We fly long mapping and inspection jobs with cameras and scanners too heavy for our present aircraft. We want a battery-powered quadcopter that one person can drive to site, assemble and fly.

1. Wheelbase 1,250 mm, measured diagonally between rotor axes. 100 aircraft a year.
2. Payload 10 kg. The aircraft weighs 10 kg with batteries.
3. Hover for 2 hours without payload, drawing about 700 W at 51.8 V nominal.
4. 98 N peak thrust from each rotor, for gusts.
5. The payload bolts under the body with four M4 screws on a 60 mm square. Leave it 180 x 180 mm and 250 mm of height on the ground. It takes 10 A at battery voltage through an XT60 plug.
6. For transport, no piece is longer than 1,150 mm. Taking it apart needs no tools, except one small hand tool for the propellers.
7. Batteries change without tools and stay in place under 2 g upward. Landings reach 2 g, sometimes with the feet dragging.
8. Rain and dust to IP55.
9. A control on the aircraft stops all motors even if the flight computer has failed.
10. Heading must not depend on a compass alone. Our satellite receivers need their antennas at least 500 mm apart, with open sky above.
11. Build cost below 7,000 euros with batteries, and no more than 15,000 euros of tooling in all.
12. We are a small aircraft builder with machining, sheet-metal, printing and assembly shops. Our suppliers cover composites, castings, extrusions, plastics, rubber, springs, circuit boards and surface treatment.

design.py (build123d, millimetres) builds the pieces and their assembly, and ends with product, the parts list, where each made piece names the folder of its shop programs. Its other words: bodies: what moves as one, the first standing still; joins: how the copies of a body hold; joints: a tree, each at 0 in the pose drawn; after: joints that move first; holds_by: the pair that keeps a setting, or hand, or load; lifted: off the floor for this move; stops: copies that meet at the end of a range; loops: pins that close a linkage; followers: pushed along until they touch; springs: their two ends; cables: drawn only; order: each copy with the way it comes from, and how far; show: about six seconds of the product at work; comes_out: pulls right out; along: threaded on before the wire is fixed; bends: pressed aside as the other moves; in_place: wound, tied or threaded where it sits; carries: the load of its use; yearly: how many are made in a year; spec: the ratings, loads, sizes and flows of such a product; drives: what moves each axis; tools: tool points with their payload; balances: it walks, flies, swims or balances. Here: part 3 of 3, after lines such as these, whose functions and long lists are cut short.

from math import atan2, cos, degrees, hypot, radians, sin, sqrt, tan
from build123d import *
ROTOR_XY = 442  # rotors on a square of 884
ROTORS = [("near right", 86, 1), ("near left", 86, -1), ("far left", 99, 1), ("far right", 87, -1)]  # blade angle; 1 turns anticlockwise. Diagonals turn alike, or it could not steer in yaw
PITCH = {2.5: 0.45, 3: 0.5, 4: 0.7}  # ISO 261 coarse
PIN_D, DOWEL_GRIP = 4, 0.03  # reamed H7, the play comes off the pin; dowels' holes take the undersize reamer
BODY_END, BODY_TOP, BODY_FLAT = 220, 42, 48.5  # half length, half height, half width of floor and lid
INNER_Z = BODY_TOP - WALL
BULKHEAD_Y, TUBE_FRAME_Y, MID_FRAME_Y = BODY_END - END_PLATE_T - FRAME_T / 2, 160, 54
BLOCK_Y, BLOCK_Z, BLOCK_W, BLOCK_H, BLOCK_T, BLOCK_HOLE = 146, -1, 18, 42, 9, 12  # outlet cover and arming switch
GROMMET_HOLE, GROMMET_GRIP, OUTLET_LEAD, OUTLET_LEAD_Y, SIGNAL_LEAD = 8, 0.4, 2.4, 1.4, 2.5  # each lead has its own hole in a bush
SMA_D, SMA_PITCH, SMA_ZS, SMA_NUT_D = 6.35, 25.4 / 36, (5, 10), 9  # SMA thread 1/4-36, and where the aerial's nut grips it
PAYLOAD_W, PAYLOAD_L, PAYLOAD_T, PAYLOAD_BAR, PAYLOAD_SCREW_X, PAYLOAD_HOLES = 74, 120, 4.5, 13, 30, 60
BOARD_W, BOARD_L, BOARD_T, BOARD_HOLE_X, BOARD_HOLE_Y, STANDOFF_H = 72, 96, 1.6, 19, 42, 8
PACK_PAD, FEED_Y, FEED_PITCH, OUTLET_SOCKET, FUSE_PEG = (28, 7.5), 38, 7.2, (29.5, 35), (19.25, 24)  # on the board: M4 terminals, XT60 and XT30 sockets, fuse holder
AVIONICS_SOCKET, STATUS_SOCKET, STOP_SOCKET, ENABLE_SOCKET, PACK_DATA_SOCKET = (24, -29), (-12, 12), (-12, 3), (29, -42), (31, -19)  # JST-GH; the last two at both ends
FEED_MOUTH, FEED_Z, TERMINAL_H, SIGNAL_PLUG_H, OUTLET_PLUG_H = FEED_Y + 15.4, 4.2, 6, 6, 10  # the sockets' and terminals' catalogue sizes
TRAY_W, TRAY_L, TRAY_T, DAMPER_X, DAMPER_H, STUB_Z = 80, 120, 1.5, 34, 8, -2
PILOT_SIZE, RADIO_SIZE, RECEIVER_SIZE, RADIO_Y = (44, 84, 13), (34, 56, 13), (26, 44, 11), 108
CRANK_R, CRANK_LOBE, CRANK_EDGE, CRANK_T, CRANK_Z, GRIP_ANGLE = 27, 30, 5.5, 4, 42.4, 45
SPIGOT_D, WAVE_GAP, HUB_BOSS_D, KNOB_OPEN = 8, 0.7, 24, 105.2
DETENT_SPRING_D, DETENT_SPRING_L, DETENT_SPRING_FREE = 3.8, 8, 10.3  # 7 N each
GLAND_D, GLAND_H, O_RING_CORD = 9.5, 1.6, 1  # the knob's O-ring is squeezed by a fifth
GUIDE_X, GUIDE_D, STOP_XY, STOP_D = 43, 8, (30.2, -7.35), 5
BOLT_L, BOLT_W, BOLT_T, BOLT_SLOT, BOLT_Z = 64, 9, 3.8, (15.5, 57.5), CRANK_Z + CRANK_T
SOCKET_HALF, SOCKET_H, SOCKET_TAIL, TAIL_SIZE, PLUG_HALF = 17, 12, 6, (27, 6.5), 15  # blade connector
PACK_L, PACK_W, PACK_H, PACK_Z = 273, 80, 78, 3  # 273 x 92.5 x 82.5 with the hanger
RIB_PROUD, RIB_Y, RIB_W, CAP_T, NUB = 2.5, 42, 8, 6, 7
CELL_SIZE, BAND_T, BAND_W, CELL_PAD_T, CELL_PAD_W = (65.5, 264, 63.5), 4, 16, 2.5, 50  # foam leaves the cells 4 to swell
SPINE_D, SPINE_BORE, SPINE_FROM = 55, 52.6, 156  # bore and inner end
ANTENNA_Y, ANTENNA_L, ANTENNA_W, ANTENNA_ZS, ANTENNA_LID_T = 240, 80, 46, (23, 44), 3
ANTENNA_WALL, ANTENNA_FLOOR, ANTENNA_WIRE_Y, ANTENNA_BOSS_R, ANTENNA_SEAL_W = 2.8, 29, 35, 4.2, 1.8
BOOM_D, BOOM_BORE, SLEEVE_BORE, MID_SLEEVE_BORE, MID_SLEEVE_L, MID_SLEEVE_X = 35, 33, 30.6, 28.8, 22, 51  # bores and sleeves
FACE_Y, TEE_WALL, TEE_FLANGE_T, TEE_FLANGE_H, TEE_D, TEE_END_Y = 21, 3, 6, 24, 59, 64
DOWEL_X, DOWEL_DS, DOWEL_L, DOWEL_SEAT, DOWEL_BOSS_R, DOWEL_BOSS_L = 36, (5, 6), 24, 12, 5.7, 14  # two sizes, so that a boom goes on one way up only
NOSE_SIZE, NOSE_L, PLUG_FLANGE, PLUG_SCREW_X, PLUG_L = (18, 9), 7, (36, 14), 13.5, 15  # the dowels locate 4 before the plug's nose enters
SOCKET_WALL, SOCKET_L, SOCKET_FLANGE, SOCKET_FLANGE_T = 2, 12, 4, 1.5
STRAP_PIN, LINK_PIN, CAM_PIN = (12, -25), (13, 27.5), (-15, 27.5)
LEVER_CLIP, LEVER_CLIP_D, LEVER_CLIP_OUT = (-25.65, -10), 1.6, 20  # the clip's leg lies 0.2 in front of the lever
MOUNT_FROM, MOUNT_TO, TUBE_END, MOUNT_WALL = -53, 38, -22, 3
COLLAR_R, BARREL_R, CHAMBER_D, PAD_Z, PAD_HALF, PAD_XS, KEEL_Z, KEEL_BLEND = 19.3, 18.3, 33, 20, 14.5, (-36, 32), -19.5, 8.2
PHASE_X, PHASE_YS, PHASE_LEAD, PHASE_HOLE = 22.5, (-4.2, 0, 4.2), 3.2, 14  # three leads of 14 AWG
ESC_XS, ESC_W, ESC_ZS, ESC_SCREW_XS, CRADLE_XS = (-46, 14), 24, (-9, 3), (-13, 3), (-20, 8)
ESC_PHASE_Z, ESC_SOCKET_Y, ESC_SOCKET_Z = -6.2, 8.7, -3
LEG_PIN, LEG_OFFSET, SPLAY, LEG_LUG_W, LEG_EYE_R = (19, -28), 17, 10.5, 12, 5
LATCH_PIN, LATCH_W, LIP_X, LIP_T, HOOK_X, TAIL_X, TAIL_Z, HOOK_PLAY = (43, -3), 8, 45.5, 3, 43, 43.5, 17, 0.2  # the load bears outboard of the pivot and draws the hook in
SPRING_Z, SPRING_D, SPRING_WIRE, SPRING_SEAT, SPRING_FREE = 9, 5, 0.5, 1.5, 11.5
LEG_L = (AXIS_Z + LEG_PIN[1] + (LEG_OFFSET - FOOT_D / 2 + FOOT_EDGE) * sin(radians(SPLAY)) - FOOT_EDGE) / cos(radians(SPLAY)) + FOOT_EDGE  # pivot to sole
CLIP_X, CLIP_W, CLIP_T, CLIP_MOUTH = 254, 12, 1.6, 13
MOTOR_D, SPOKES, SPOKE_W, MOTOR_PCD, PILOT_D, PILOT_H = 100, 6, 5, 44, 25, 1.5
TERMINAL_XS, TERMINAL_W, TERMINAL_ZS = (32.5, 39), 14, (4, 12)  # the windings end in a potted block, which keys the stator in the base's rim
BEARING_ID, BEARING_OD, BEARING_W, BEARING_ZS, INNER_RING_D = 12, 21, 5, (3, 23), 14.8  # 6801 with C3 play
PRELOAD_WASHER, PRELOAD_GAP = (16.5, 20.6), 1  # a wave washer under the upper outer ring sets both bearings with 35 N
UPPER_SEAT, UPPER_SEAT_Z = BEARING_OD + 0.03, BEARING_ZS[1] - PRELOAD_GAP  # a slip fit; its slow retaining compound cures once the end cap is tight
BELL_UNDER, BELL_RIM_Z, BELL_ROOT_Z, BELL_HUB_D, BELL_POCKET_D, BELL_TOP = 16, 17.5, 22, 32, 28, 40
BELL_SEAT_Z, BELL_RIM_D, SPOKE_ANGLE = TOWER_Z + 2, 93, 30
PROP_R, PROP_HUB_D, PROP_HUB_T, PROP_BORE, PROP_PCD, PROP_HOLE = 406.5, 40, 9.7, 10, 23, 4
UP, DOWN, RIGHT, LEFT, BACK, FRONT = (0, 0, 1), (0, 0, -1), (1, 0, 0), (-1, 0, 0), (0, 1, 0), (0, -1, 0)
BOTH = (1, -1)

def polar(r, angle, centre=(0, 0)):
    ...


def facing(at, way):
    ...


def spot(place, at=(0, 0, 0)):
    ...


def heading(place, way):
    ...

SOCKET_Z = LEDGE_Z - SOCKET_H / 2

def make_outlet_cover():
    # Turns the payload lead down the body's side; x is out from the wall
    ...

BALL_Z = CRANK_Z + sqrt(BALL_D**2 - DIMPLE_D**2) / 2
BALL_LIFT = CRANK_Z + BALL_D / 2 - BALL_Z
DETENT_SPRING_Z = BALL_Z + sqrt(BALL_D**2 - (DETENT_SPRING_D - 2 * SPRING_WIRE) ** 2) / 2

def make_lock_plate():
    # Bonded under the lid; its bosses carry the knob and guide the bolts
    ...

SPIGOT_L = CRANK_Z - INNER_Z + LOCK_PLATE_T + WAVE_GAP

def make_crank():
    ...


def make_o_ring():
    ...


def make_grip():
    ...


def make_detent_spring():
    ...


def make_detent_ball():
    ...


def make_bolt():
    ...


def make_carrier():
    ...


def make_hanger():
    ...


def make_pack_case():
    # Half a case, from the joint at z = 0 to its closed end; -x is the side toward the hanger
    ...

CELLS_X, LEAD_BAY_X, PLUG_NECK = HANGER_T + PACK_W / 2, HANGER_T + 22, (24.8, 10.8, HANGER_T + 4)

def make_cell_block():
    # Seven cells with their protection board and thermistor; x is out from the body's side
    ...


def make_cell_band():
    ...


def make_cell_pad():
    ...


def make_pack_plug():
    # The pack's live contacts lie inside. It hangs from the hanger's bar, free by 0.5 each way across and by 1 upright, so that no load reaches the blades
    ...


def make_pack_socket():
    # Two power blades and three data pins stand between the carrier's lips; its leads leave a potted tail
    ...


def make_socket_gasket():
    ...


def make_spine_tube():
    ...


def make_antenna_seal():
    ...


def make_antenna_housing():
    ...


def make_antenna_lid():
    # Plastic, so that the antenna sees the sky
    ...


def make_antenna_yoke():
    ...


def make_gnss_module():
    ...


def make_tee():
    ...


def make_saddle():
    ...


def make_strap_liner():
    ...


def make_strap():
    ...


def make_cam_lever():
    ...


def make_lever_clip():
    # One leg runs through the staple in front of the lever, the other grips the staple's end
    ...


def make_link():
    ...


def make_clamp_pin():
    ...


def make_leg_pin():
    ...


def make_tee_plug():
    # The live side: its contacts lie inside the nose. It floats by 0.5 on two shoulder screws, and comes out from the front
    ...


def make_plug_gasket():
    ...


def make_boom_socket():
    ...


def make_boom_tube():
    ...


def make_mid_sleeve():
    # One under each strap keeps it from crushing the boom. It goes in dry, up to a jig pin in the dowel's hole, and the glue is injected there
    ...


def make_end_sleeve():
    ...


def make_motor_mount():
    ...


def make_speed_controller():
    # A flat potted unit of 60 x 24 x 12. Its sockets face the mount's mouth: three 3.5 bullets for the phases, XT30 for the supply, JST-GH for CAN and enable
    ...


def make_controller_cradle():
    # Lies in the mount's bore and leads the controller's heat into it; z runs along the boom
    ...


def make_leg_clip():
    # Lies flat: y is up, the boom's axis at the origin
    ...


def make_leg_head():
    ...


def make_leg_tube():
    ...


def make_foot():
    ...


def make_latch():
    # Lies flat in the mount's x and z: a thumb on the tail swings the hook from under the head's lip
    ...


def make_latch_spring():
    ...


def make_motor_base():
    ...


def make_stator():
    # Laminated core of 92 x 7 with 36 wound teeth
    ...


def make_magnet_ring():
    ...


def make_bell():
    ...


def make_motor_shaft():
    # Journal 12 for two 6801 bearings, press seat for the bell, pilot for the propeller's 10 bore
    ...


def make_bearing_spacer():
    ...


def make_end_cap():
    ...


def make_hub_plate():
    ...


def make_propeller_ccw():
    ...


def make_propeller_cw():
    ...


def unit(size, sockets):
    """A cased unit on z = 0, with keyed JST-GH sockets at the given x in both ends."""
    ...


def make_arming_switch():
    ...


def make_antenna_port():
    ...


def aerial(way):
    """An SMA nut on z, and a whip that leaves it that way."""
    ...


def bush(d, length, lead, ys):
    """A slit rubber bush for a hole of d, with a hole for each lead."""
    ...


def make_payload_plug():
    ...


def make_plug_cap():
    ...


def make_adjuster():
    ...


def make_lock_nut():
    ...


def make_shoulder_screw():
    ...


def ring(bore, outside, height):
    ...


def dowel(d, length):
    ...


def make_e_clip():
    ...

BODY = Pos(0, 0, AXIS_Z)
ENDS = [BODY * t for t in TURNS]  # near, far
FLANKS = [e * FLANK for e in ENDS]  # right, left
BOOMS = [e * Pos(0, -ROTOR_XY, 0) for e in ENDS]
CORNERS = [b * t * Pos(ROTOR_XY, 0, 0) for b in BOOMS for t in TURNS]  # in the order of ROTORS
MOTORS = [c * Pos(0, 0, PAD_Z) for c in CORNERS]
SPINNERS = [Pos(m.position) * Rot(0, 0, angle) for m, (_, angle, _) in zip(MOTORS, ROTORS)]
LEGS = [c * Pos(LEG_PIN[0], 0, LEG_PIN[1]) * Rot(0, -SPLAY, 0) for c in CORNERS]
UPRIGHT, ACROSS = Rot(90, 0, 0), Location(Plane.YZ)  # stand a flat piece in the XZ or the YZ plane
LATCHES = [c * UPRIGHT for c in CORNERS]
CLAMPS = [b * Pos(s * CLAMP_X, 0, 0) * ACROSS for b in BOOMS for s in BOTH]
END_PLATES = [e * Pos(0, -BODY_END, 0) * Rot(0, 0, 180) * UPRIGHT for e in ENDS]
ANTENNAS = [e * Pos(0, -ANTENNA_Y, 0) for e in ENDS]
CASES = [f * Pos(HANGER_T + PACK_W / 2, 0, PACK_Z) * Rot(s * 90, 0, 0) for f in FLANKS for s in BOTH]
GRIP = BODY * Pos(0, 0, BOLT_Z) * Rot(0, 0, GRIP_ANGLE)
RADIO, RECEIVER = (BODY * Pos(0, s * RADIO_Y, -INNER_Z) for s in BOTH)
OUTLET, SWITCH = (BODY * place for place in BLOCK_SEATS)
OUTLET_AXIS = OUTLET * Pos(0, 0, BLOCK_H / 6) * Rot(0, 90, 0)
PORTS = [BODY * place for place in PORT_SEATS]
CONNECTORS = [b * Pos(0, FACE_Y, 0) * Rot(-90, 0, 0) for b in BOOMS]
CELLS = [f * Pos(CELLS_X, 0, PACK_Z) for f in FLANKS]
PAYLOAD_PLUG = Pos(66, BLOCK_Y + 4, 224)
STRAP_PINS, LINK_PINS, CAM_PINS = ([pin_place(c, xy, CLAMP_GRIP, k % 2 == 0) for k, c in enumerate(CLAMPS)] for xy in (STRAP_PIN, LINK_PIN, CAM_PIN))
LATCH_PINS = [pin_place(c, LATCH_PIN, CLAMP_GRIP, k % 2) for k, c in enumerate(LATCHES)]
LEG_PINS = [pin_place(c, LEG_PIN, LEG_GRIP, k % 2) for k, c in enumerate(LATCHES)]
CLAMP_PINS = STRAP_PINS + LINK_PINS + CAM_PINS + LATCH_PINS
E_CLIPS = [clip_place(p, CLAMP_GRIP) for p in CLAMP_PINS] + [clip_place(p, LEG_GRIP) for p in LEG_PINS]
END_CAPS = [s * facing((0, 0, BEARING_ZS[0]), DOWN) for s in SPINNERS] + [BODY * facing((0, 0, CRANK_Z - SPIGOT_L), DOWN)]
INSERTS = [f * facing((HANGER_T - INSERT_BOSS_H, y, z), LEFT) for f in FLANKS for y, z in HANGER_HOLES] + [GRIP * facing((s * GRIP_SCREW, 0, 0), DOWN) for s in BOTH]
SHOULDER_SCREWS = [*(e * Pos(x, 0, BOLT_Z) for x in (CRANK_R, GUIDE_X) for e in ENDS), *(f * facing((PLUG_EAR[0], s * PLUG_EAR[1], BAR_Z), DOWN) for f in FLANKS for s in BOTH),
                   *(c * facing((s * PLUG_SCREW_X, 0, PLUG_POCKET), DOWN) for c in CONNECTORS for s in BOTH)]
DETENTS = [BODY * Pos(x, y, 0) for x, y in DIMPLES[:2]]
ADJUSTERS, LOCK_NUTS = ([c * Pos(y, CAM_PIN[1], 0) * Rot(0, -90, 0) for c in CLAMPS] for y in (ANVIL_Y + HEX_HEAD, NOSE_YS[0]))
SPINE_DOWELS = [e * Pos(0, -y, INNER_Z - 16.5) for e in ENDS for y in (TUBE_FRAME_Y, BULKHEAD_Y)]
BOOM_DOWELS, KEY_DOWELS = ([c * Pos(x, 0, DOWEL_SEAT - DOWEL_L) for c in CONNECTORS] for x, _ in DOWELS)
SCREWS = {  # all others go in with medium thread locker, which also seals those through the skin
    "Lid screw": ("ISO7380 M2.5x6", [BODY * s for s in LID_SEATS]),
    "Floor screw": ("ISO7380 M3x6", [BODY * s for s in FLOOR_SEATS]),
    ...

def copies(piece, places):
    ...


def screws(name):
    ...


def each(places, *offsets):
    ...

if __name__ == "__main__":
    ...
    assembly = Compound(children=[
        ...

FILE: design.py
        RADIO * unit(RADIO_SIZE, (-8, 8)),  # Data radio-1
        RECEIVER * unit(RECEIVER_SIZE, (-6, 6)),  # Receiver-1
        OUTLET * make_outlet_cover(),  # Outlet cover-1
        OUTLET_AXIS * Pos(0, 0, 0.5) * bush(GROMMET_HOLE, 4.5, OUTLET_LEAD, [s * OUTLET_LEAD_Y for s in BOTH]),  # Outlet grommet-1
        OUTLET_AXIS * Pos(0, 0, -4) * ring(2 * OUTLET_LEAD_Y + OUTLET_LEAD, 7.6, -2.5),  # Cable tie-1
        SWITCH * make_arming_switch(),  # Arming switch-1
        *copies(make_antenna_port(), PORTS),  # Antenna port
        PORTS[0] * aerial(RIGHT),  # Data aerial-1
        PORTS[1] * aerial(UP),  # Control aerial-1
        PAYLOAD_PLUG * make_payload_plug(),  # Payload plug-1
        PAYLOAD_PLUG * make_plug_cap(),  # Plug cap-1
        BODY * make_lock_plate(),  # Lock plate-1
        BODY * Pos(0, 0, CRANK_Z) * make_crank(),  # Lock crank-1
        BODY * Pos(0, 0, CRANK_Z - GLAND_H + O_RING_CORD / 2) * make_o_ring(),  # Knob seal-1
        GRIP * make_grip(),  # Lock grip-1
        *copies(make_detent_ball(), each(DETENTS, Pos(0, 0, BALL_Z))),  # Detent ball
        *copies(make_detent_spring(), each(DETENTS, Pos(0, 0, DETENT_SPRING_Z))),  # Detent spring
        BODY * Pos(0, 0, CRANK_Z - SPIGOT_L) * ring(8.4, 14, WAVE_GAP + 0.2),  # Wave washer-1
        *copies(make_bolt(), each(ENDS, Pos(CRANK_R, 0, BOLT_Z))),  # Lock bolt
        *copies(make_shoulder_screw(), SHOULDER_SCREWS),  # Shoulder screw
        *copies(make_carrier(), FLANKS),  # Pack carrier
        *copies(make_pack_socket(), FLANKS),  # Pack socket
        *copies(make_socket_gasket(), FLANKS),  # Socket gasket
        *copies(make_hanger(), FLANKS),  # Pack hanger
        *copies(make_cell_block(), FLANKS),  # Cell block
        *copies(make_cell_band(), each(CELLS, *(Pos(0, -s * RIB_Y, 0) for s in BOTH))),  # Cell band
        *copies(make_cell_pad(), each(CELLS, *(Pos(0, -s * (CELL_SIZE[1] + CELL_PAD_T) / 2, 0) for s in BOTH))),  # Cell pad
        *copies(make_pack_plug(), FLANKS),  # Pack plug
        *copies(make_pack_case(), CASES),  # Pack case
        *copies(ring(3, 4, -4), INSERTS),  # Insert
        *copies(make_spine_tube(), ENDS),  # Spine tube
        *copies(dowel(PIN_D, 16), SPINE_DOWELS),  # Spine dowel
        *copies(make_antenna_housing(), ANTENNAS),  # Antenna housing
        *copies(make_antenna_yoke(), ANTENNAS),  # Antenna yoke
        *copies(make_gnss_module(), each(ANTENNAS, Pos(0, 0, ANTENNA_FLOOR))),  # GNSS module
        *copies(bush(GROMMET_HOLE, 3.5, SIGNAL_LEAD, [0]), each(ANTENNAS, Pos(0, -ANTENNA_WIRE_Y, ANTENNA_FLOOR))),  # Antenna grommet
        *copies(make_antenna_seal(), ANTENNAS),  # Antenna seal
        *copies(make_antenna_lid(), each(ANTENNAS, Pos(0, 0, ANTENNA_ZS[1]))),  # Antenna lid
        *copies(make_tee(), BOOMS),  # Tee
        *copies(dowel(DOWEL_DS[0], DOWEL_L), BOOM_DOWELS),  # Boom dowel
        *copies(dowel(DOWEL_DS[1], DOWEL_L), KEY_DOWELS),  # Key dowel
        *copies(make_tee_plug(), CONNECTORS),  # Tee plug
        *copies(make_plug_gasket(), CONNECTORS),  # Plug gasket
        *copies(make_strap(), CLAMPS),  # Clamp strap
        *copies(make_strap_liner(), CLAMPS),  # Strap liner
        *copies(make_adjuster(), ADJUSTERS),  # Clamp adjuster
        *copies(make_lock_nut(), LOCK_NUTS),  # Lock nut
        *copies(make_link(), CLAMPS),  # Clamp link
        *copies(make_cam_lever(), CLAMPS),  # Cam lever
        *copies(make_lever_clip(), CLAMPS),  # Lever clip
        *copies(make_clamp_pin(), CLAMP_PINS),  # Clamp pin
        *copies(make_leg_pin(), LEG_PINS),  # Leg pin
        *copies(make_e_clip(), E_CLIPS),  # E-clip
        *copies(make_boom_tube(), BOOMS),  # Boom tube
        *copies(make_mid_sleeve(), each(BOOMS, *(Pos(s * MID_SLEEVE_X, 0, 0) for s in BOTH))),  # Mid sleeve
        *copies(make_end_sleeve(), CORNERS),  # End sleeve
        *copies(make_saddle(), BOOMS),  # Saddle
        *copies(make_boom_socket(), CONNECTORS),  # Boom socket
        *copies(make_leg_clip(), each(CORNERS, Pos(CLIP_X - ROTOR_XY - CLIP_W / 2, 0, 0) * ACROSS)),  # Leg clip
        *copies(make_motor_mount(), CORNERS),  # Motor mount
        *copies(make_speed_controller(), CORNERS),  # Speed controller
        *copies(make_controller_cradle(), each(CORNERS, ACROSS)),  # Controller cradle
        *copies(bush(PHASE_HOLE, 5, PHASE_LEAD, PHASE_YS), each(CORNERS, Pos(PHASE_X, 0, PAD_Z - 0.3))),  # Grommet
        *copies(make_motor_base(), MOTORS),  # Motor base
        *copies(make_stator(), MOTORS),  # Stator
        *copies(ring(15.3, BEARING_OD, BEARING_W), each(MOTORS, *(Pos(0, 0, z) for z in BEARING_ZS))),  # Bearing outer ring
        *copies(ring(BEARING_ID, 14.9, BEARING_W), each(SPINNERS, *(Pos(0, 0, z) for z in BEARING_ZS))),  # Bearing inner ring
        *copies(make_bearing_spacer(), each(SPINNERS, Pos(0, 0, BEARING_ZS[0] + BEARING_W))),  # Bearing spacer
        *copies(ring(*PRELOAD_WASHER, PRELOAD_GAP + 0.2), each(MOTORS, Pos(0, 0, UPPER_SEAT_Z))),  # Preload washer
        *copies(make_motor_shaft(), SPINNERS),  # Motor shaft
        *copies(make_bell(), SPINNERS),  # Bell
        *copies(make_magnet_ring(), SPINNERS),  # Magnet ring
        *copies(make_end_cap(), END_CAPS),  # End cap
        *copies(make_propeller_ccw(), each(SPINNERS[0::2], Pos(0, 0, BELL_TOP))),  # Propeller CCW
        *copies(make_propeller_cw(), each(SPINNERS[1::2], Pos(0, 0, BELL_TOP))),  # Propeller CW
        *copies(make_hub_plate(), each(SPINNERS, Pos(0, 0, BELL_TOP + PROP_HUB_T))),  # Hub plate
        *copies(make_leg_head(), LEGS),  # Leg head
        *copies(make_leg_tube(), each(LEGS, Pos(LEG_OFFSET, 0, 0))),  # Leg tube
        *copies(make_foot(), each(LEGS, Pos(LEG_OFFSET, 0, -LEG_L))),  # Foot
        *copies(make_latch(), LATCHES),  # Leg latch
        *copies(make_latch_spring(), each(CORNERS, facing((MOUNT_TO - SPRING_SEAT, 0, SPRING_Z), RIGHT))),  # Latch spring
        *screws("Lid screw"),  # Lid screw
        *screws("Floor screw"),  # Floor screw
        *screws("Side screw"),  # Side screw
        *screws("End plate screw"),  # End plate screw
        *screws("Carrier screw"),  # Carrier screw
        *screws("Payload plate screw"),  # Payload plate screw
        *screws("Standoff screw"),  # Standoff screw
        *screws("Board screw"),  # Board screw
        *screws("Tray screw"),  # Tray screw
        *screws("Grip screw"),  # Grip screw
        *screws("Hanger screw"),  # Hanger screw
        *screws("Yoke screw"),  # Yoke screw
        *screws("Antenna lid screw"),  # Antenna lid screw
        *screws("Tee screw"),  # Tee screw
        *screws("Pinch screw"),  # Pinch screw
        *screws("Mount pin screw"),  # Mount pin screw
        *screws("Controller screw"),  # Controller screw
        *screws("Motor screw"),  # Motor screw
        *screws("Cap screw"),  # Cap screw
        *screws("Propeller screw"),  # Propeller screw
        *screws("Hub screw"),  # Hub screw
        *screws("Leg screw"),  # Leg screw
    ])


# ---------------------------------------------------------------- the product
BLACK, BRIGHT, CARBON, STEEL = "black anodised", "aluminium", "#232426 plastic", "stainless steel"
AL, HARD_AL, SHEET_AL, LAMINATE, CARBON_PAINT = "aluminium 6061-T6", "aluminium 7075-T6", "aluminium 5052-H32", "phenolic laminate", "#232426 paint"
TWO, FOUR = (1, 2), (1, 2, 3, 4)
BOOM_NAMES, PACK_NAMES = ("near boom", "far boom"), ("right pack", "left pack")
ROTOR_NAMES = [name + " rotor" for name, _, _ in ROTORS]
LEG_NAMES = [name + " leg" for name, _, _ in ROTORS]
LATCH_NAMES = [name + " latch" for name, _, _ in ROTORS]
STRAP_OPEN, LINK_OPEN, LEVER_OPEN, LATCH_OPEN, LEG_FOLDED = 154, 102.3, 199, 16.1, 90 + SPLAY
MOTOR_SET, BEARING, BOOM_CONNECTOR = "frameless outer-rotor motor 9207, 36N42P, 85 rpm/V, 58.8 V, 32 A", "BEARING 6801", "sealed, keyed blind-mate connector 2 x 70 A + 4 signal"
PACK_CONNECTOR = "polarised anti-spark blade connector 2 x 150 A + 3 signal"


def made(name, material, finish, **more):
    return {name: {"folder": name.lower().replace(" ", "_"), "material": material, "finish": finish, **more}}


def bought(name, what, finish, grams, **more):
    return {name: {"bought": what, "finish": finish, "grams": grams, **more}}


def thread(male, d, start, end, pitch=None):
    return {"male": male, "d": d, "pitch": pitch or PITCH[d], "from": list(start), "to": list(end)}


def sma(male):
    return [thread(male, SMA_D, *((0, 0, z) for z in SMA_ZS), SMA_PITCH)]


def nth(name, k, count=1):
    """The k-th set of count copies."""
    return [f"{name}-{(k - 1) * count + i + 1}" for i in range(count)]


def put(names, place, way, travel):
    return {"put": [names] if isinstance(names, str) else names, "from": heading(place, way), "travel": travel}


def driven(name, k=1, count=None):
    """Steps that drive the k-th set of these screws."""
    kind, places = SCREWS[name]
    count = count or len(places)
    return [put(copy, place, UP, float(kind.split("x")[1]) + 3) for copy, place in zip(nth(name, k, count), places[(k - 1) * count:])]


def pinned(pin, k, place, clip):
    return [put(f"{pin}-{k}", place, UP, 26), put(f"E-clip-{clip}", place, LEFT, 8)]


def grouped(name, steps, place, way, travel):
    return [{"group": name, "steps": steps}, put("@" + name, place, way, travel)]


def motor_steps(k):
    m, upper, lower = MOTORS[k - 1], 2 * k, 2 * k - 1
    rotor = [{"put": [f"Bell-{k}"]}, put(f"Magnet ring-{k}", m, DOWN, 15), put(f"Motor shaft-{k}", m, DOWN, 40)]
    return grouped(f"motor {k}", [
        {"put": [f"Motor base-{k}"]}, put(f"Stator-{k}", m, UP, 30), put([f"Bearing outer ring-{lower}", f"Bearing inner ring-{lower}"], m, DOWN, 12), put(f"Bearing spacer-{k}", m, UP, 25),
        put(f"Preload washer-{k}", m, UP, 10), put([f"Bearing outer ring-{upper}", f"Bearing inner ring-{upper}"], m, UP, 10), *grouped(f"rotor {k}", rotor, m, UP, 30), put(f"End cap-{k}", m, DOWN, 8), *driven("Cap screw", k, 1)], m, UP, 10) + driven("Motor screw", k, 4)


def pin_screw_step(k):
    """It comes down through a window of the bell, beside the nearest spoke, which is then turned aside for the key."""
    side = BACK if (SPOKE_ANGLE + ROTORS[k - 1][1]) % (360 / SPOKES) < 180 / SPOKES else FRONT
    return {"put": [f"Mount pin screw-{k}"], "path": [[length * v for v in heading(CORNERS[k - 1], way)] for way, length in ((UP, 8), (side, 8), (UP, 60))]}


def corner_steps(k):
    """The motor goes onto the loose mount: its phase leads plug into the controller at the mount's mouth, which the boom then closes."""
    c, leg = CORNERS[k - 1], LEGS[k - 1]
    controller = [{"put": [f"Controller cradle-{k}"]}, put(f"Speed controller-{k}", c, UP, 5)]
    mount = [{"put": [f"Motor mount-{k}"]}, put(f"Grommet-{k}", c, UP, 8), *motor_steps(k), *grouped(f"controller {k}", controller, c, LEFT, 70), *driven("Controller screw", k, 2)]
    limb = [{"put": [f"Leg head-{k}"]}, put(f"Leg tube-{k}", leg, DOWN, 25), *driven("Leg screw", k, 1), put(f"Foot-{k}", leg, DOWN, 20)]
    return [put(f"End sleeve-{k}", c, RIGHT, 35), put(f"Leg clip-{k}", c, DOWN, 15), *grouped(f"mount {k}", mount, c, RIGHT, 35), pin_screw_step(k), *driven("Pinch screw", k, 1),
            *grouped(f"leg {k}", limb, c, DOWN, 20), *pinned("Leg pin", k, LEG_PINS[k - 1], 16 + k), put(f"Latch spring-{k}", c, RIGHT, 15), put(f"Leg latch-{k}", c, RIGHT, 15),
            *pinned("Clamp pin", 12 + k, LATCH_PINS[k - 1], 12 + k)]


def boom_steps(k):
    b = BOOMS[k - 1]
    steps = [{"put": [f"Boom tube-{k}"]}, put(f"Mid sleeve-{2 * k - 1}", b, RIGHT, 390), put(f"Mid sleeve-{2 * k}", b, LEFT, 390), put(f"Saddle-{k}", b, BACK, 15), put(f"Boom socket-{k}", b, BACK, 15),
             *corner_steps(2 * k - 1), *corner_steps(2 * k)]
    return grouped(BOOM_NAMES[k - 1], steps, b, FRONT, 30)

def clamp_steps(k):
    b = BOOMS[(k - 1) // 2]
    adjuster = [{"put": [f"Clamp adjuster-{k}"]}, put(f"Lock nut-{k}", b, BACK, 12)]
    strap = [{"put": [f"Clamp strap-{k}"]}, put(f"Strap liner-{k}", b, BACK, 25), *grouped(f"adjuster {k}", adjuster, b, FRONT, 12)]
    swung = {**put(f"@lined strap {k}", b, DOWN, 30), "turn": {"at": spot(CLAMPS[k - 1], (*STRAP_PIN, 0)), "axis": heading(CLAMPS[k - 1], UP), "angle": 90}}
    return [{"group": f"lined strap {k}", "steps": strap}, swung, *pinned("Clamp pin", k, STRAP_PINS[k - 1], k), put(f"Cam lever-{k}", b, FRONT, 30), put(f"Clamp link-{k}", b, UP, 15),
            *pinned("Clamp pin", 4 + k, LINK_PINS[k - 1], 4 + k), *pinned("Clamp pin", 8 + k, CAM_PINS[k - 1], 8 + k),
            put(f"Lever clip-{k}", CLAMPS[k - 1], UP, LEVER_CLIP_OUT)]


def end_steps(k):
    p = END_PLATES[k - 1]
    return grouped(f"end {k}", [{"put": [f"End plate-{k}"]}, put(nth("Vent membrane", k, 2), p, UP, 5), put(f"End seal-{k}", p, UP, 5)], p, DOWN, 10) + driven("End plate screw", k, 2)


def spine_steps(k):
    e = ENDS[k - 1]
    tee = [{"put": [f"Tee-{k}"]}, put([f"Boom dowel-{k}", f"Key dowel-{k}"], e, FRONT, 16)]
    return [put(f"Spine tube-{k}", e, FRONT, 70), put(nth("Spine dowel", k, 2), e, UP, 22), *grouped(f"tee {k}", tee, e, FRONT, 45), *driven("Tee screw", k, 2),
            put(f"Plug gasket-{k}", e, FRONT, 10), put(f"Tee plug-{k}", e, FRONT, 20), put(nth("Shoulder screw", 4 + k, 2), e, FRONT, 12), put(f"Antenna housing-{k}", e, UP, 40),
            put(f"Antenna yoke-{k}", e, DOWN, 20), *driven("Yoke screw", k, 4), put(f"Antenna grommet-{k}", e, UP, 20),
            put(f"GNSS module-{k}", e, UP, 20), put(f"Antenna seal-{k}", e, UP, 5), put(f"Antenna lid-{k}", e, UP, 10), *driven("Antenna lid screw", k, 5)]


def carrier_steps(k):
    f = FLANKS[k - 1]
    return grouped(f"carrier {k}", [{"put": [f"Pack carrier-{k}"]}, put(f"Pack socket-{k}", f, RIGHT, 20), put(f"Socket gasket-{k}", f, LEFT, 10)], f, RIGHT, 20)


def pack_steps(k):
    """The inserts are set while the half cases are empty."""
    f, steps = FLANKS[k - 1], [{"put": [f"Cell block-{k}"]}]
    for half, inserts, way in ((2 * k - 1, 2 * k, FRONT), (2 * k, 2 * k - 1, BACK)):
        case = [{"put": [f"Pack case-{half}"]}, put(nth("Insert", inserts, 2), f, LEFT, 8)]
        steps += [put(f"Cell band-{half}", f, way, 105), put(f"Cell pad-{half}", f, way, 5), *grouped(f"half case {half}", case, f, way, 140)]
    hanger = [{"put": [f"Pack hanger-{k}"]}, put(f"Pack plug-{k}", f, RIGHT, 20), put(nth("Shoulder screw", 2 + k, 2), f, DOWN, 10)]
    return grouped(PACK_NAMES[k - 1], [*steps, *grouped(f"hanger {k}", hanger, f, LEFT, 15), *driven("Hanger screw", k, 4)], f, UP, 80)


KNOB_STEPS = [{"put": ["Lock grip-1"]}, put(nth("Insert", 5, 2), BODY, DOWN, 8), put("Lock crank-1", BODY, DOWN, 10), *driven("Grip screw"), put(nth("Detent spring", 1, 2), BODY, DOWN, 12)]
LID_STEPS = [{"put": ["Lid-1"]}, put("Lock plate-1", BODY, DOWN, 20), put("Knob seal-1", BODY, UP, 8), put(nth("Detent ball", 1, 2), BODY, UP, 8), *grouped("knob", KNOB_STEPS, BODY, UP, 15),
             put("Wave washer-1", BODY, DOWN, 10), put("End cap-5", BODY, DOWN, 10), *driven("Cap screw", 5, 1)]


def lead(d, finish, body, place, *way):
    """A cable through (point, direction) pairs in a place's coordinates; a third item gives a point a place of its own."""
    return {"d": d, "finish": finish, "through": [[body, spot((*own, place)[0], at), heading((*own, place)[0], to)] for at, to, *own in way]}


RED, DARK, SIGNAL = "red rubber", "black rubber", "grey rubber"
BOARD_TOP = STANDOFF_H - INNER_Z + BOARD_T
PILOT_Z, PILOT_END = STUB_Z + DAMPER_H + TRAY_T + PILOT_SIZE[2] / 2, PILOT_SIZE[1] / 2 - 2
PLUG_BACK, SOCKET_BACK = ROTOR_XY - FACE_Y - PLUG_L, FACE_Y - SOCKET_L
TWIST_R, TWIST_PITCH, TWIST_Z, SLACK_SWAY, SLACK_STEP = 2.1, 64, -18, 11, 35


def on_board(at, height=SIGNAL_PLUG_H, way=UP):
    return (*at, BOARD_TOP + height), way


def twisted(side):
    """A feeder's way along the spine's floor, wound round its mate, so that their fields cancel at the compass."""
    for k in range(13):
        x, z = polar(side * TWIST_R, 90 * k)
        yield (x, 16 - SPINE_FROM - k * TWIST_PITCH / 4, TWIST_Z + z), (-z, -TWIST_PITCH / radians(360), x)


def end_cables(k):
    """Pack leads, feeders, CAN bus, enable line and antenna lead of one end."""
    e, f, cables, wire_y = ENDS[k], FLANKS[k], [], -ANTENNA_Y - ANTENNA_WIRE_Y
    for s, colour in zip(BOTH, (RED, DARK)):
        cables += [lead(5, colour, PACK_NAMES[k], f, ((LEAD_BAY_X, s * PACK_PAD[1], PACK_Z), LEFT), ((PLUG_NECK[2], s * PACK_PAD[1], PACK_Z), LEFT)),
                   lead(5, colour, "frame", e, ((-SOCKET_TAIL, s * PACK_PAD[1], SOCKET_Z), LEFT, f), on_board((PACK_PAD[0], s * PACK_PAD[1]), TERMINAL_H + 2.5, LEFT)),
                   lead(4, colour, "frame", e, on_board((s * FEED_PITCH / 2, -FEED_MOUTH), FEED_Z, FRONT), ((s * 3, -95, TWIST_Z), FRONT), *twisted(s), ((s * 5, -PLUG_BACK, 0), FRONT))]
    cables += [lead(2, SIGNAL, PACK_NAMES[k], f, ((LEAD_BAY_X, 0, PACK_Z), LEFT), ((PLUG_NECK[2], 0, PACK_Z), LEFT)),
               lead(2, SIGNAL, "frame", e, ((-SOCKET_TAIL, 0, SOCKET_Z), LEFT, f), ((39, 0, -16), (-1, 0, 1)), ((32, -10, -11), FRONT), on_board(PACK_DATA_SOCKET, way=DOWN)),
               lead(2, SIGNAL, "frame", e, on_board(ENABLE_SOCKET), ((25, -53, -16), (-0.3, -1, 0)), ((10, -110, -6), FRONT), ((6, -SPINE_FROM, -4), FRONT), ((0, -PLUG_BACK, -2.2), FRONT)),
               lead(SIGNAL_LEAD, SIGNAL, "frame", e, ((5, -PILOT_END, PILOT_Z), FRONT), ((5, -70, PILOT_Z), FRONT), ((3, -SPINE_FROM, 3), FRONT), ((0, -PLUG_BACK, 2.2), FRONT)),
               lead(SIGNAL_LEAD, SIGNAL, "frame", e, ((-5, -PILOT_END, PILOT_Z), FRONT), ((-5, -70, PILOT_Z), FRONT), ((-3, -SPINE_FROM, 12), FRONT), ((0, wire_y + 12, 10), FRONT),
                    ((0, wire_y, 22), UP), ((0, wire_y, ANTENNA_FLOOR - 2), UP), ((0, wire_y + 8.5, ANTENNA_FLOOR + 6), BACK), ((0, -ANTENNA_Y - 20, ANTENNA_FLOOR + 4.6), BACK))]
    return cables


def corner_cables(k):
    """Supply and signals from the boom's socket to a controller, in waves that let the mount come off to reach its plugs; and the three phases."""
    c, b, boom, s, cables, mouth = CORNERS[k], BOOMS[k // 2], BOOM_NAMES[k // 2], BOTH[k % 2], [], ESC_XS[0] + 2
    for d, colour, z, y, dz in ((3.2, RED, 3.8, -ESC_SOCKET_Y, 2.5), (3.2, DARK, 0, -ESC_SOCKET_Y, -2.5), (SIGNAL_LEAD, SIGNAL, -3.8, ESC_SOCKET_Y, 0)):
        waves = [((100 + i * SLACK_STEP - ROTOR_XY, -SLACK_SWAY * BOTH[i % 2], z), RIGHT, c) for i in range(7)]
        cables.append(lead(d, colour, boom, b, ((s * 3, SOCKET_BACK, z), FRONT), ((s * 15, -3, z), (s, 0, 0)), ((s * 65, -3, z), (s, 0, 0)), *waves,
                           ((-80, y, ESC_SOCKET_Z + dz), RIGHT, c), ((mouth, y, ESC_SOCKET_Z + dz), RIGHT, c)))
    bend, turn = TERMINAL_XS[0] - PHASE_X, 3 * PHASE_LEAD
    for y in PHASE_YS:
        cables.append(lead(PHASE_LEAD, DARK, boom, c, ((mouth, y, ESC_PHASE_Z), LEFT), ((-60, y, ESC_PHASE_Z), LEFT), ((-60 - turn, y, ESC_PHASE_Z + turn), UP), ((-60, y, ESC_PHASE_Z + 2 * turn), RIGHT),
                           ((PHASE_X - bend, y, ESC_ZS[1] + 2), RIGHT), ((PHASE_X, y, ESC_ZS[1] + 2 + bend), UP), ((PHASE_X, y, PAD_Z - 1), UP), ((TERMINAL_XS[0], y, PAD_Z - 1 + bend), RIGHT)))
    return cables


def body_cables():
    low, outlet = RADIO_SIZE[2] / 2 - INNER_Z, BLOCK_H / 6
    cables = [lead(SIGNAL_LEAD, SIGNAL, "frame", BODY, on_board(AVIONICS_SOCKET), ((22, -45, -8), FRONT), ((18, -70, 3), UP), ((15, -58, PILOT_Z), BACK), ((15, -PILOT_END, PILOT_Z), BACK)),
              lead(SIGNAL_LEAD, SIGNAL, "frame", BODY, on_board(STATUS_SOCKET), ((-14, 28, -9), BACK), ((-17, 58, -8), BACK), ((-18, 70, 3), UP), ((-15, 58, PILOT_Z), FRONT), ((-15, PILOT_END, PILOT_Z), FRONT)),
              lead(SIGNAL_LEAD, SIGNAL, "frame", BODY, ((15, PILOT_END, PILOT_Z), BACK), ((15, 58, PILOT_Z), BACK), ((15, 69, 2), DOWN), ((12, 69, -23), DOWN), ((8, RADIO_Y - RADIO_SIZE[1] / 2 + 2, low), BACK)),
              lead(SIGNAL_LEAD, SIGNAL, "frame", BODY, ((-15, -PILOT_END, PILOT_Z), FRONT), ((-15, -58, PILOT_Z), FRONT), ((-15, -69, 2), DOWN), ((-12, -71, -23), DOWN), ((-6, RECEIVER_SIZE[1] / 2 - RADIO_Y - 2, low - 1), FRONT)),
              lead(2, DARK, "frame", BODY, ((8, RADIO_Y + RADIO_SIZE[1] / 2 - 2, low), BACK), ((28, TUBE_FRAME_Y, -27), (0.3, 1, 0.2)), ((31, 186, -20), BACK), ((0, 0, -9), UP, PORTS[0])),
              lead(2, DARK, "frame", BODY, ((-6, 2 - RADIO_Y - RECEIVER_SIZE[1] / 2, low - 1), FRONT), ((-18, -143, -32), LEFT), ((-30, -124, -22), BACK), ((0, 0, -9), UP, PORTS[1])),
              lead(2, SIGNAL, "frame", BODY, on_board(STOP_SOCKET), ((-16, -12, -12), FRONT), ((-22, -60, -12), FRONT), ((-31, -130, 4), FRONT), ((-8, 0, outlet), RIGHT, SWITCH))]
    for s, colour in zip(BOTH, (RED, DARK)):
        y = s * OUTLET_LEAD_Y
        cables.append(lead(OUTLET_LEAD, colour, "frame", BODY, on_board((OUTLET_SOCKET[0], OUTLET_SOCKET[1] + 2.5 - 2.5 * s), OUTLET_PLUG_H), ((24.5 - 1.5 * s, 56, -9), BACK), ((36 - 2 * s, 125, 6), BACK),
                           ((-8, y, outlet), RIGHT, OUTLET), ((-1.5, y, outlet), RIGHT, OUTLET), ((5.7, 2 * s, outlet - 7.5), DOWN, OUTLET), ((5.7, 2.5 * s, -BLOCK_H / 2), DOWN, OUTLET), ((0, 3.6 * s, 0), DOWN, PAYLOAD_PLUG)))
    return cables


def clamp_open(k):
    return {f"clip {k}": LEVER_CLIP_OUT, f"lever {k}": 110, f"link {k}": 60, f"strap {k}": 115}


def joint(name, on, place, at, axis, **more):
    return {"name": name, "type": "hinge", "on": on, "moves": name, "at": spot(place, at), "axis": heading(place, axis), **more}


def spin(turns):
    return {name: 360 * turns for name in ROTOR_NAMES}


product = {
    "name": "H-frame quadcopter, 1250 mm wheelbase",
    "yearly": 100,
    "balances": True,
    "pieces": {
        **made("Body shell", SHEET_AL, CARBON_PAINT), **made("Lid", SHEET_AL, CARBON_PAINT), **made("End plate", LAMINATE, CARBON), **made("Avionics tray", LAMINATE, CARBON),
        **made("Bulkhead", AL, BLACK), **made("Tube frame", AL, BLACK), **made("Mid frame", AL, BLACK), **made("Payload plate", AL, BLACK), **made("Power board", "FR4", "green plastic"),
        **made("Outlet cover", "ASA", "black plastic"), **made("Lock plate", AL, BLACK), **made("Lock crank", AL, BLACK), **made("Lock grip", "ASA", "black plastic"), **made("Lock bolt", HARD_AL, BLACK),
        **made("Pack carrier", "ASA", "black plastic"), **made("Pack hanger", AL, BLACK), **made("Pack case", "PC-ABS V0", "#1b1b1d plastic"),
        **made("Antenna housing", AL, BRIGHT), **made("Antenna yoke", AL, BLACK), **made("Antenna lid", "acetal (POM)", "#d4d6d6 plastic"),
        **made("Tee", AL, BLACK), **made("Saddle", AL, BLACK), **made("Clamp strap", HARD_AL, BLACK), **made("Clamp link", HARD_AL, BLACK), **made("Cam lever", HARD_AL, BLACK),
        **made("Clamp pin", "stainless steel 303", STEEL), **made("Leg pin", "stainless steel 303", STEEL), **made("Mid sleeve", LAMINATE, "tan plastic"), **made("End sleeve", LAMINATE, "tan plastic"),
        **made("Controller cradle", AL, BRIGHT), **made("Detent spring", "stainless steel 304", STEEL),
        **made("Motor mount", AL, BLACK), **made("Motor base", AL, BLACK), **made("Bell", AL, BLACK), **made("Motor shaft", "stainless steel 303", STEEL), **made("Bearing spacer", AL, BRIGHT),
        **made("End cap", AL, BLACK), **made("Hub plate", AL, BLACK), **made("Leg head", HARD_AL, BLACK), **made("Leg latch", HARD_AL, BLACK), **made("Latch spring", "stainless steel 304", STEEL),
        **made("Leg clip", "PETG", "black plastic", flexible=True), **made("Foot", "rubber EPDM", "#8e908e rubber"),
        **bought("Spine tube", "roll-wrapped carbon fibre tube 55 h9 x 52.6, cut to 255 and drilled", CARBON, 80, material="carbon fibre"),
        **bought("Boom tube", "roll-wrapped carbon fibre tube 35 h9 x 33, cut to 840 and drilled", CARBON, 139, material="carbon fibre"),
        **bought("Leg tube", "roll-wrapped carbon fibre tube 16 h9 x 14, cut to 292 and drilled", CARBON, 21, material="carbon fibre"),
        **bought("Propeller CCW", "carbon propeller 32 x 11 inch, anticlockwise", "#38393b plastic", 98, material="carbon fibre"),
        **bought("Propeller CW", "carbon propeller 32 x 11 inch, clockwise", "#38393b plastic", 98, material="carbon fibre"),
        **bought("Stator", MOTOR_SET, "copper", 125), **bought("Magnet ring", MOTOR_SET, "blackened steel", 70),
        "Bearing outer ring": {"bought": BEARING}, "Bearing inner ring": {"bought": BEARING},
        **bought("Speed controller", "potted sensorless speed controller for 14 cells, 100 V parts, 40 A, with CAN, enable input and braking limited at 62 V", BRIGHT, 48),
        **bought("Cell block", "lithium battery 7S 25.9 V 28 Ah 150 A, with protection board, 150 A fuse, thermistor and isolated CAN", "#303134 plastic", 2630),
        **bought("Pack plug", PACK_CONNECTOR + ", shrouded contacts", "black plastic", 14), **bought("Pack socket", PACK_CONNECTOR + ", blades", "black plastic", 9),
        **bought("Tee plug", BOOM_CONNECTOR + ", plug", "black plastic", 9), **bought("Boom socket", BOOM_CONNECTOR + ", socket", "black plastic", 7),
        **bought("Autopilot", "flight controller 5 V with two IMUs and barometer, three CAN ports", "dark grey plastic", 42),
        **bought("Data radio", "telemetry radio 5 V 1 W, 868 MHz", BRIGHT, 28), **bought("Receiver", "control receiver 5 V, 2.4 GHz", "black plastic", 12),
        **bought("GNSS module", "RTK GNSS receiver 5 V with patch antenna and compass", "green plastic", 26),
        **bought("Arming switch", "sealed latching arming and stop push switch 5 V with lamp", "black plastic", 8), **bought("Antenna port", "sealed SMA bulkhead socket", "grey plastic", 5, threads=sma(True)),
        **bought("Data aerial", "right-angle SMA stub aerial 868 MHz", "black plastic", 7, threads=sma(False)), **bought("Control aerial", "straight SMA stub aerial 2.4 GHz", "black plastic", 6, threads=sma(False)),
        **bought("Payload plug", "XT60 socket 60 A", "#e8b414 plastic", 5), **bought("Plug cap", "rubber cap for an XT60 socket", "black rubber", 0.6, material="rubber EPDM"),
        **bought("Lid seal", "self-adhesive closed-cell foam T profile 3.2 x 10", "black rubber", 2, material="foam"), **bought("End seal", "closed-cell foam bead 1.5 x 1.4", "black rubber", 0.3, material="foam"),
        **{name: {"bought": "closed-cell foam gasket 1.5, cut to shape", "finish": "black rubber", "grams": 0.1, "material": "foam"} for name in ("Socket gasket", "Plug gasket", "Antenna seal")},
        **bought("Cell band", "self-adhesive foam strip 16 x 4", "#303134 rubber", 1.5, material="foam"), **bought("Cell pad", "self-adhesive foam pad 50 x 50 x 2.5", "#303134 rubber", 0.6, material="foam"),
        **bought("Knob seal", "O-ring 7.5 x 1, EPDM 70", "black rubber", 0.03, material="rubber EPDM"), **bought("Vent membrane", "self-adhesive ePTFE vent membrane, cut to size", "black plastic", 0.1),
        **bought("Strap liner", "self-adhesive EPDM strip 8 x 1.5, 60 Shore A", "black rubber", 0.6, material="rubber EPDM"), **bought("Cable tie", "nylon cable tie 2.5", "black plastic", 0.1),
        **bought("Grommet", "slit rubber bush for a 14 hole and three leads of 3.2", "black rubber", 0.8, material="rubber EPDM"),
        **bought("Outlet grommet", "slit rubber bush for an 8 hole and two leads of 2.4", "black rubber", 0.2, material="rubber EPDM"),
        **bought("Antenna grommet", "slit rubber bush for an 8 hole and one lead of 2.5", "black rubber", 0.2, material="rubber EPDM"),
        **bought("Standoff", "aluminium spacer M3 x 8, tapped through", BRIGHT, 0.5, threads=[thread(False, 3, (0, 0, 0), (0, 0, STANDOFF_H))]),
        **bought("Damper", "rubber bobbin mount 8 x 8, M3 male and female", "black rubber", 1.2, threads=[thread(True, 3, (0, 0, 0), (0, 0, -5)), thread(False, 3, (0, 0, DAMPER_H), (0, 0, 3))]),
        **bought("Shoulder screw", "low-head shoulder screw 4 x 4, M3 x 3.5, stainless", STEEL, 1.1, threads=[thread(True, 3, (0, 0, 0), (0, 0, -3.5))]),
        **bought("Wave washer", "wave spring washer 8.4 x 14 x 0.2, free height 1.6, 25 N", STEEL, 0.2, material="stainless spring steel 301", flexible=True),
        **bought("Preload washer", "wave spring washer 16.5 x 20.6 x 0.3, free height 1.5, 35 N", STEEL, 0.3, material="stainless spring steel 301", flexible=True),
        "Insert": {"bought": "INSERT M3x4"}, "E-clip": {"bought": "DIN6799 3.2", "finish": STEEL},
        "Spine dowel": {"bought": "ISO2338 4x16", "finish": STEEL}, "Boom dowel": {"bought": "ISO2338 5x24", "finish": STEEL}, "Key dowel": {"bought": "ISO2338 6x24", "finish": STEEL},
        **bought("Lever clip", "R-shaped spring clip of 1.6 wire, stainless", STEEL, 0.8),
        "Clamp adjuster": {"bought": "ISO4017 M4x10", "finish": STEEL}, "Lock nut": {"bought": "ISO4035 M4", "finish": STEEL}, "Detent ball": {"bought": "BALL 4", "finish": STEEL},
        **{name: {"bought": kind, "finish": "black stainless steel" if name in ("Propeller screw", "Antenna lid screw", "Yoke screw", "Motor screw", "Pinch screw") else STEEL} for name, (kind, _) in SCREWS.items()},
    },
    "bodies": {
        "frame": ["Body shell-1"],
        **{BOOM_NAMES[k - 1]: [copy for name, count in (
            ("Boom tube", 1), ("Mid sleeve", 2), ("Saddle", 1), ("Boom socket", 1), ("Controller cradle", 2), ("End sleeve", 2), ("Leg clip", 2), ("Motor mount", 2), ("Speed controller", 2), ("Controller screw", 4), ("Grommet", 2),
            ("Pinch screw", 2), ("Mount pin screw", 2), ("Motor base", 2), ("Stator", 2), ("Bearing outer ring", 4), ("Preload washer", 2), ("Motor screw", 8), ("Leg pin", 2), ("Latch spring", 2)) for copy in nth(name, k, count)]
            + nth("Clamp pin", 6 + k, 2) + nth("E-clip", 6 + k, 2) + nth("E-clip", 8 + k, 2) for k in TWO},
        **{ROTOR_NAMES[k - 1]: [f"Propeller {'CCW' if k % 2 else 'CW'}-{(k + 1) // 2}"] + [copy for name, count in (
            ("Bell", 1), ("Magnet ring", 1), ("Motor shaft", 1), ("Bearing inner ring", 2), ("Bearing spacer", 1), ("End cap", 1), ("Cap screw", 1), ("Hub plate", 1), ("Hub screw", 1), ("Propeller screw", 4))
            for copy in nth(name, k, count)] for k in FOUR},
        **{LEG_NAMES[k - 1]: [f"{name}-{k}" for name in ("Leg head", "Leg tube", "Leg screw", "Foot")] for k in FOUR},
        **{LATCH_NAMES[k - 1]: [f"Leg latch-{k}"] for k in FOUR},
        **{f"strap {k}": [f"{name}-{k}" for name in ("Clamp strap", "Strap liner", "Clamp adjuster", "Lock nut")] for k in FOUR},
        **{f"link {k}": [f"Clamp link-{k}", f"Clamp pin-{8 + k}", f"E-clip-{8 + k}"] for k in FOUR},
        **{f"lever {k}": [f"Cam lever-{k}"] for k in FOUR},
        **{f"clip {k}": [f"Lever clip-{k}"] for k in FOUR},
        **{PACK_NAMES[k - 1]: [f"Cell block-{k}", f"Pack plug-{k}", f"Pack hanger-{k}", *nth("Pack case", k, 2), *nth("Cell band", k, 2), *nth("Cell pad", k, 2), *nth("Insert", k, 4), *nth("Hanger screw", k, 4),
                               *nth("Shoulder screw", 2 + k, 2)] for k in TWO},
        "knob": ["Lock crank-1", "Lock grip-1", "End cap-5", "Cap screw-5", *nth("Grip screw", 1, 2), *nth("Insert", 5, 2), *nth("Shoulder screw", 1, 2), *nth("Detent spring", 1, 2)],
        **{f"detent {k}": [f"Detent ball-{k}"] for k in TWO},
        **{f"bolt {k}": [f"Lock bolt-{k}"] for k in TWO},
    },
    "joins": [
        *([f"{name}-{k}", "Body shell-1", "glue"] for k in TWO for name in ("Bulkhead", "Tube frame", "Mid frame", "Lid seal")),
        *([f"{a}-{k}", f"{b}-{k}", "glue"] for k in TWO for a, b in (
            ("End plate", "Bulkhead"), ("End seal", "End plate"), ("Spine tube", "Bulkhead"), ("Spine tube", "Tube frame"), ("Tee", "Spine tube"), ("Antenna seal", "Antenna housing"), ("GNSS module", "Antenna housing"), ("Pack socket", "Pack carrier"),
            ("Socket gasket", "Pack socket"), ("Saddle", "Boom tube"), ("Boom socket", "Saddle"))),
        *([f"{name}-{k}", f"Tee-{k}", "press"] for k in TWO for name in ("Boom dowel", "Key dowel")),
        *([f"{name}-{k}", f"Spine tube-{k}", "clamp"] for k in TWO for name in ("Antenna housing", "Antenna yoke")),
        *([f"Spine dowel-{k}", f"{'Tube frame' if k % 2 else 'Bulkhead'}-{(k + 1) // 2}", "press"] for k in FOUR),
        *([f"{name}-{k}", f"{to}-{(k + 1) // 2}", how] for k in FOUR for name, to, how in (("Vent membrane", "End plate", "glue"), ("Mid sleeve", "Boom tube", "glue"), ("End sleeve", "Boom tube", "glue"), ("Leg clip", "Boom tube", "glue"),
                                                                                        ("Motor mount", "Boom tube", "clamp"), ("Cell band", "Cell block", "glue"), ("Cell pad", "Cell block", "glue"))),
        *([f"{a}-{k}", f"{b}-{k}", how] for k in FOUR for a, b, how in (
            ("Stator", "Motor base", "glue"), ("Magnet ring", "Bell", "glue"), ("Motor shaft", "Bell", "press"), ("Leg tube", "Leg head", "glue"), ("Foot", "Leg tube", "press"),
            ("Strap liner", "Clamp strap", "glue"), ("Grommet", "Motor mount", "press"), ("Speed controller", "Controller cradle", "glue"))),
        *([copy, f"Motor base-{k}", how] for k in FOUR for copy, how in zip(nth("Bearing outer ring", k, 2), ("press", "glue"))),
        *([*nth("Pack case", k, 2), "glue"] for k in TWO),
        *([f"Insert-{k + 1}", f"Pack case-{k // 4 * 2 + (2, 2, 1, 1)[k % 4]}", "press"] for k in range(8)),  # knurled and set with heat, as in the grip
        *([copy, "Lock grip-1", "press"] for copy in nth("Insert", 5, 2)),
        *([copy, "Body shell-1", "glue"] for copy in ("Data radio-1", "Receiver-1", "Outlet cover-1", "Arming switch-1", *nth("Antenna port", 1, 2))),  # the radios are taped; switch and ports have panel nuts and sealant
        ["Autopilot-1", "Avionics tray-1", "glue"],  # foam tape
        ["Lock plate-1", "Lid-1", "glue"], ["Outlet grommet-1", "Body shell-1", "press"], ["Plug cap-1", "Payload plug-1", "press"], *([f"Antenna grommet-{k}", f"Antenna housing-{k}", "press"] for k in TWO),
        *([f"{name}-{k}", f"Motor shaft-{k}", "glue"] for k in FOUR for name in ("Cap screw", "Hub screw")),  # thread locker on the cap screw, a nylon patch on the hub screw; the torque goes through the four propeller screws
        *([f"Payload plate screw-{k}", f"Mid frame-{(k + 1) // 2}", "glue"] for k in FOUR),  # thread locker, as on the other screws through the skin
    ],
    "joints": [
        *({"name": BOOM_NAMES[k - 1], "type": "slide", "on": "frame", "moves": BOOM_NAMES[k - 1], "at": spot(BOOMS[k - 1]), "axis": heading(BOOMS[k - 1], FRONT), "range": [0, 60], "comes_out": True, "lifted": True,
           "after": {**clamp_open(2 * k - 1), **clamp_open(2 * k)}, "holds_by": [f"Strap liner-{2 * k}", f"Boom tube-{k}"]} for k in TWO),
        *(joint(ROTOR_NAMES[k], BOOM_NAMES[k // 2], MOTORS[k], (0, 0, 0), (0, 0, ROTORS[k][2])) for k in range(4)),
        *(joint(LATCH_NAMES[k], BOOM_NAMES[k // 2], LATCHES[k], (*LATCH_PIN, 0), UP, range=[0, LATCH_OPEN]) for k in range(4)),
        *(joint(LEG_NAMES[k], BOOM_NAMES[k // 2], LATCHES[k], (*LEG_PIN, 0), DOWN, range=[0, LEG_FOLDED], after={LATCH_NAMES[k]: LATCH_OPEN}, lifted=True,
                holds_by=[f"Leg clip-{k + 1}", f"Leg tube-{k + 1}"]) for k in range(4)),
        # Shut, the cam lies past centre and the sprung strap loads it; open, lever, link and strap hang free
        *(joint(f"link {k}", "frame", CLAMPS[k - 1], (*LINK_PIN, 0), DOWN, range=[0, LINK_OPEN], after={f"clip {k}": LEVER_CLIP_OUT, f"lever {k}": 110}, holds_by=[f"Cam lever-{k}", f"Clamp adjuster-{k}"]) for k in FOUR),
        *(joint(f"lever {k}", f"link {k}", CLAMPS[k - 1], (*CAM_PIN, 0), DOWN, range=[0, LEVER_OPEN], after={f"clip {k}": LEVER_CLIP_OUT}, holds_by=[f"Cam lever-{k}", f"Clamp adjuster-{k}"]) for k in FOUR),
        *(joint(f"strap {k}", "frame", CLAMPS[k - 1], (*STRAP_PIN, 0), UP, range=[0, STRAP_OPEN], after={f"clip {k}": LEVER_CLIP_OUT, f"lever {k}": 110, f"link {k}": 60}, holds_by=[f"Cam lever-{k}", f"Clamp adjuster-{k}"]) for k in FOUR),
        # The clip bars the lever until it is pulled out along the boom
        *({"name": f"clip {k}", "type": "slide", "on": f"strap {k}", "moves": f"clip {k}", "at": spot(CLAMPS[k - 1], (*LEVER_CLIP, 0)), "axis": heading(CLAMPS[k - 1], UP), "range": [0, LEVER_CLIP_OUT], "comes_out": True,
           "holds_by": [f"Lever clip-{k}", f"Clamp strap-{k}"]} for k in FOUR),
        joint("knob", "frame", BODY, (0, 0, CRANK_Z), UP, range=[0, KNOB_OPEN], holds_by=["Detent ball-1", "Lock plate-1"]),
        *({"name": f"detent {k}", "type": "slide", "on": "knob", "moves": f"detent {k}", "at": spot(DETENTS[k - 1], (0, 0, BALL_Z)), "axis": UP, "range": [0, BALL_LIFT + 0.1]} for k in TWO),
        *(joint(f"bolt {k}", "knob", ENDS[k - 1], (CRANK_R, 0, BOLT_Z), UP) for k in TWO),
        *({"name": PACK_NAMES[k - 1], "type": "slide", "on": "frame", "moves": PACK_NAMES[k - 1], "at": spot(FLANKS[k - 1]), "axis": heading(FLANKS[k - 1], UP), "range": [0, 70], "comes_out": True,
           "after": {"knob": KNOB_OPEN}, "holds_by": "hand"} for k in TWO),
    ],
    "loops": [{"between": [f"bolt {k}", "frame"], "at": spot(ENDS[k - 1], (GUIDE_X, 0, BOLT_Z)), "axis": UP, "type": "slot", "along": heading(ENDS[k - 1], RIGHT)} for k in TWO],
    "followers": [{"joint": f"detent {k}", "between": [f"Detent ball-{k}", "Lock plate-1"], "toward": -1} for k in TWO],
    "stops": [
        *({"joint": LEG_NAMES[k - 1], "at": at, "between": pair} for k in FOUR for at, pair in ((0, [f"Leg head-{k}", f"Motor mount-{k}"]), (LEG_FOLDED, [f"Leg tube-{k}", f"Leg clip-{k}"]))),
        *({"joint": LATCH_NAMES[k - 1], "at": at, "between": [f"Leg latch-{k}", f"Motor mount-{k}"]} for k in FOUR for at in (0, LATCH_OPEN)),
        *({"joint": f"lever {k}", "at": 0, "between": [f"Cam lever-{k}", f"Clamp strap-{k}"]} for k in FOUR),
        *({"joint": "knob", "at": at, "between": ["Lock crank-1", "Lock plate-1"]} for at in (0, KNOB_OPEN)),
        *({"joint": PACK_NAMES[k - 1], "at": 0, "between": [f"Pack hanger-{k}", f"Pack carrier-{k}"]} for k in TWO),
        *({"joint": BOOM_NAMES[k - 1], "at": 0, "between": [f"Saddle-{k}", f"Tee-{k}"]} for k in TWO),
    ],
    "bends": [[f"Leg clip-{k}", f"Leg tube-{k}"] for k in FOUR],  # the tube spreads the lips by 3 on its way in, then lies behind them
    "springs": [
        *({"copy": f"Latch spring-{k + 1}", "from": [BOOM_NAMES[k // 2], spot(CORNERS[k], (MOUNT_TO - SPRING_SEAT, 0, SPRING_Z))],
           "to": [LATCH_NAMES[k], spot(CORNERS[k], (TAIL_X + SPRING_SEAT, 0, SPRING_Z))]} for k in range(4)),
        *({"copy": f"Detent spring-{k}", "from": [f"detent {k}", spot(DETENTS[k - 1], (0, 0, DETENT_SPRING_Z))], "to": ["knob", spot(DETENTS[k - 1], (0, 0, DETENT_SPRING_Z + DETENT_SPRING_L))]} for k in TWO),
    ],
    # Direct drive at 0.112 N m/A: 18 A rated, 32 A peak, 2940 rpm
    "drives": [{"joint": ROTOR_NAMES[k - 1], "by": [f"Stator-{k}", f"Magnet ring-{k}"], "rated": 2, "peak": 3.6, "speed": 2940 * 6, "brake": False} for k in FOUR],
    "tools": [{"on": "Payload plate-1", "at": spot(BODY, (0, 0, -BODY_TOP - PAYLOAD_T)), "payload_kg": 10}],
    "carries": [{"on": ["Payload plate-1"], "newtons": 98}],
    # Rails
    #   51.8 V (42 to 58.8), 122 A peak: two 7-cell packs, 150 A blade connectors, 10 AWG leads with ring lugs on M4 terminals, in series on the power board, through its shunt
    #   51.8 V, 56 A peak to each boom: XT60 at the board, twisted 12 AWG feeders in the spine, blind-mate connector, 14 AWG and XT30 to each controller (28 A in, 32 A in the phases)
    #   51.8 V, 10 A: payload outlet behind a ceramic fuse that breaks 1500 A, XT30 at the board, 16 AWG lead to the XT60
    #   12 V and 5 V: step-down converters on the power board; 5 V goes to the autopilot with the current and voltage signals
    # Loads and inputs
    #   each motor: its own controller, three phase leads of 14 AWG with bullet plugs; no brake or encoder, the controller senses and slows the rotor through the phases
    #   controllers: driven over two of the autopilot's CAN buses, one for each boom; they stop when the signal is lost
    #   packs: each reports its cells' voltages and its temperature on the third CAN bus, and the board measures the point between them; the autopilot arms only on a matched pair
    #   GNSS modules, data radio and receiver: 5 V and data from the autopilot, one lead each; a coaxial lead joins each radio to its aerial outside the body
    #   arming and stop switch: passes 5 V from the board to the enable input of all four controllers, so it cuts the drives without the autopilot; lifting out either pack opens the supply
    "cables": [*end_cables(0), *end_cables(1), *(cable for k in range(4) for cable in corner_cables(k)), *body_cables()],
    "order": [
        {"put": ["Body shell-1"]},
        *(put(nth(name, 1, 2), BODY, UP, 90) for name in ("Mid frame", "Tube frame", "Bulkhead")), *end_steps(1), *end_steps(2),
        *driven("Floor screw"), *driven("Side screw"), put("Payload plate-1", BODY, DOWN, 10), *driven("Payload plate screw"),
        put(nth("Standoff", 1, 4), BODY, UP, 90), *driven("Standoff screw"), put("Power board-1", BODY, UP, 90), *driven("Board screw"), *carrier_steps(1), *carrier_steps(2), *driven("Carrier screw"),
        put("Outlet grommet-1", OUTLET, RIGHT, 10), put("Outlet cover-1", OUTLET, RIGHT, 10), put("Arming switch-1", SWITCH, RIGHT, 20), *(put(f"Antenna port-{k}", PORTS[k - 1], UP, 15) for k in TWO),
        *spine_steps(1), *spine_steps(2),
        put(["Data radio-1", "Receiver-1"], BODY, UP, 90),
        put(nth("Damper", 1, 4), BODY, UP, 50), put("Avionics tray-1", BODY, UP, 50), *driven("Tray screw"), put("Autopilot-1", BODY, UP, 50),
        {"put": ["Cable tie-1"], "in_place": "tied"}, put(nth("Lid seal", 1, 2), BODY, UP, 20), *grouped("lid", LID_STEPS, BODY, UP, 20), *driven("Lid screw"),
        *boom_steps(1), *boom_steps(2), *(step for k in FOUR for step in clamp_steps(k)),
        *pack_steps(1), *pack_steps(2), put(nth("Lock bolt", 1, 2), BODY, UP, 10), put(nth("Shoulder screw", 1, 4), BODY, UP, 10),
        *(step for k in FOUR for step in (put(f"Propeller {'CCW' if k % 2 else 'CW'}-{(k + 1) // 2}", BODY, UP, 20), put(f"Hub plate-{k}", BODY, UP, 10), *driven("Hub screw", k, 1), *driven("Propeller screw", k, 4))),
        put("Payload plug-1", BODY, DOWN, 20), put("Plug cap-1", BODY, DOWN, 10), put("Data aerial-1", PORTS[0], UP, 8), put("Control aerial-1", PORTS[1], UP, 8),
    ],
    "show": [
        {"move": spin(6), "seconds": 3, "steady": True},
        {"move": {**dict.fromkeys(LATCH_NAMES, LATCH_OPEN), "knob": KNOB_OPEN}, "seconds": 0.4},
        {"move": {**dict.fromkeys(LEG_NAMES, LEG_FOLDED), **dict.fromkeys(PACK_NAMES, 60)}, "seconds": 1.2},
        {"move": dict.fromkeys(LEG_NAMES + list(PACK_NAMES), 0), "seconds": 1.2},
        {"move": {**dict.fromkeys(LATCH_NAMES, 0), "knob": 0}, "seconds": 0.4},
    ],
    "spec": {"grams": 10000, "volts": 51.8, "watts": 700, "run_hours": 2, "ip": 55,
             "loads": [{"on": "Bell-1", "newtons": 98, "way": UP}]},  # a rotor's peak thrust
}
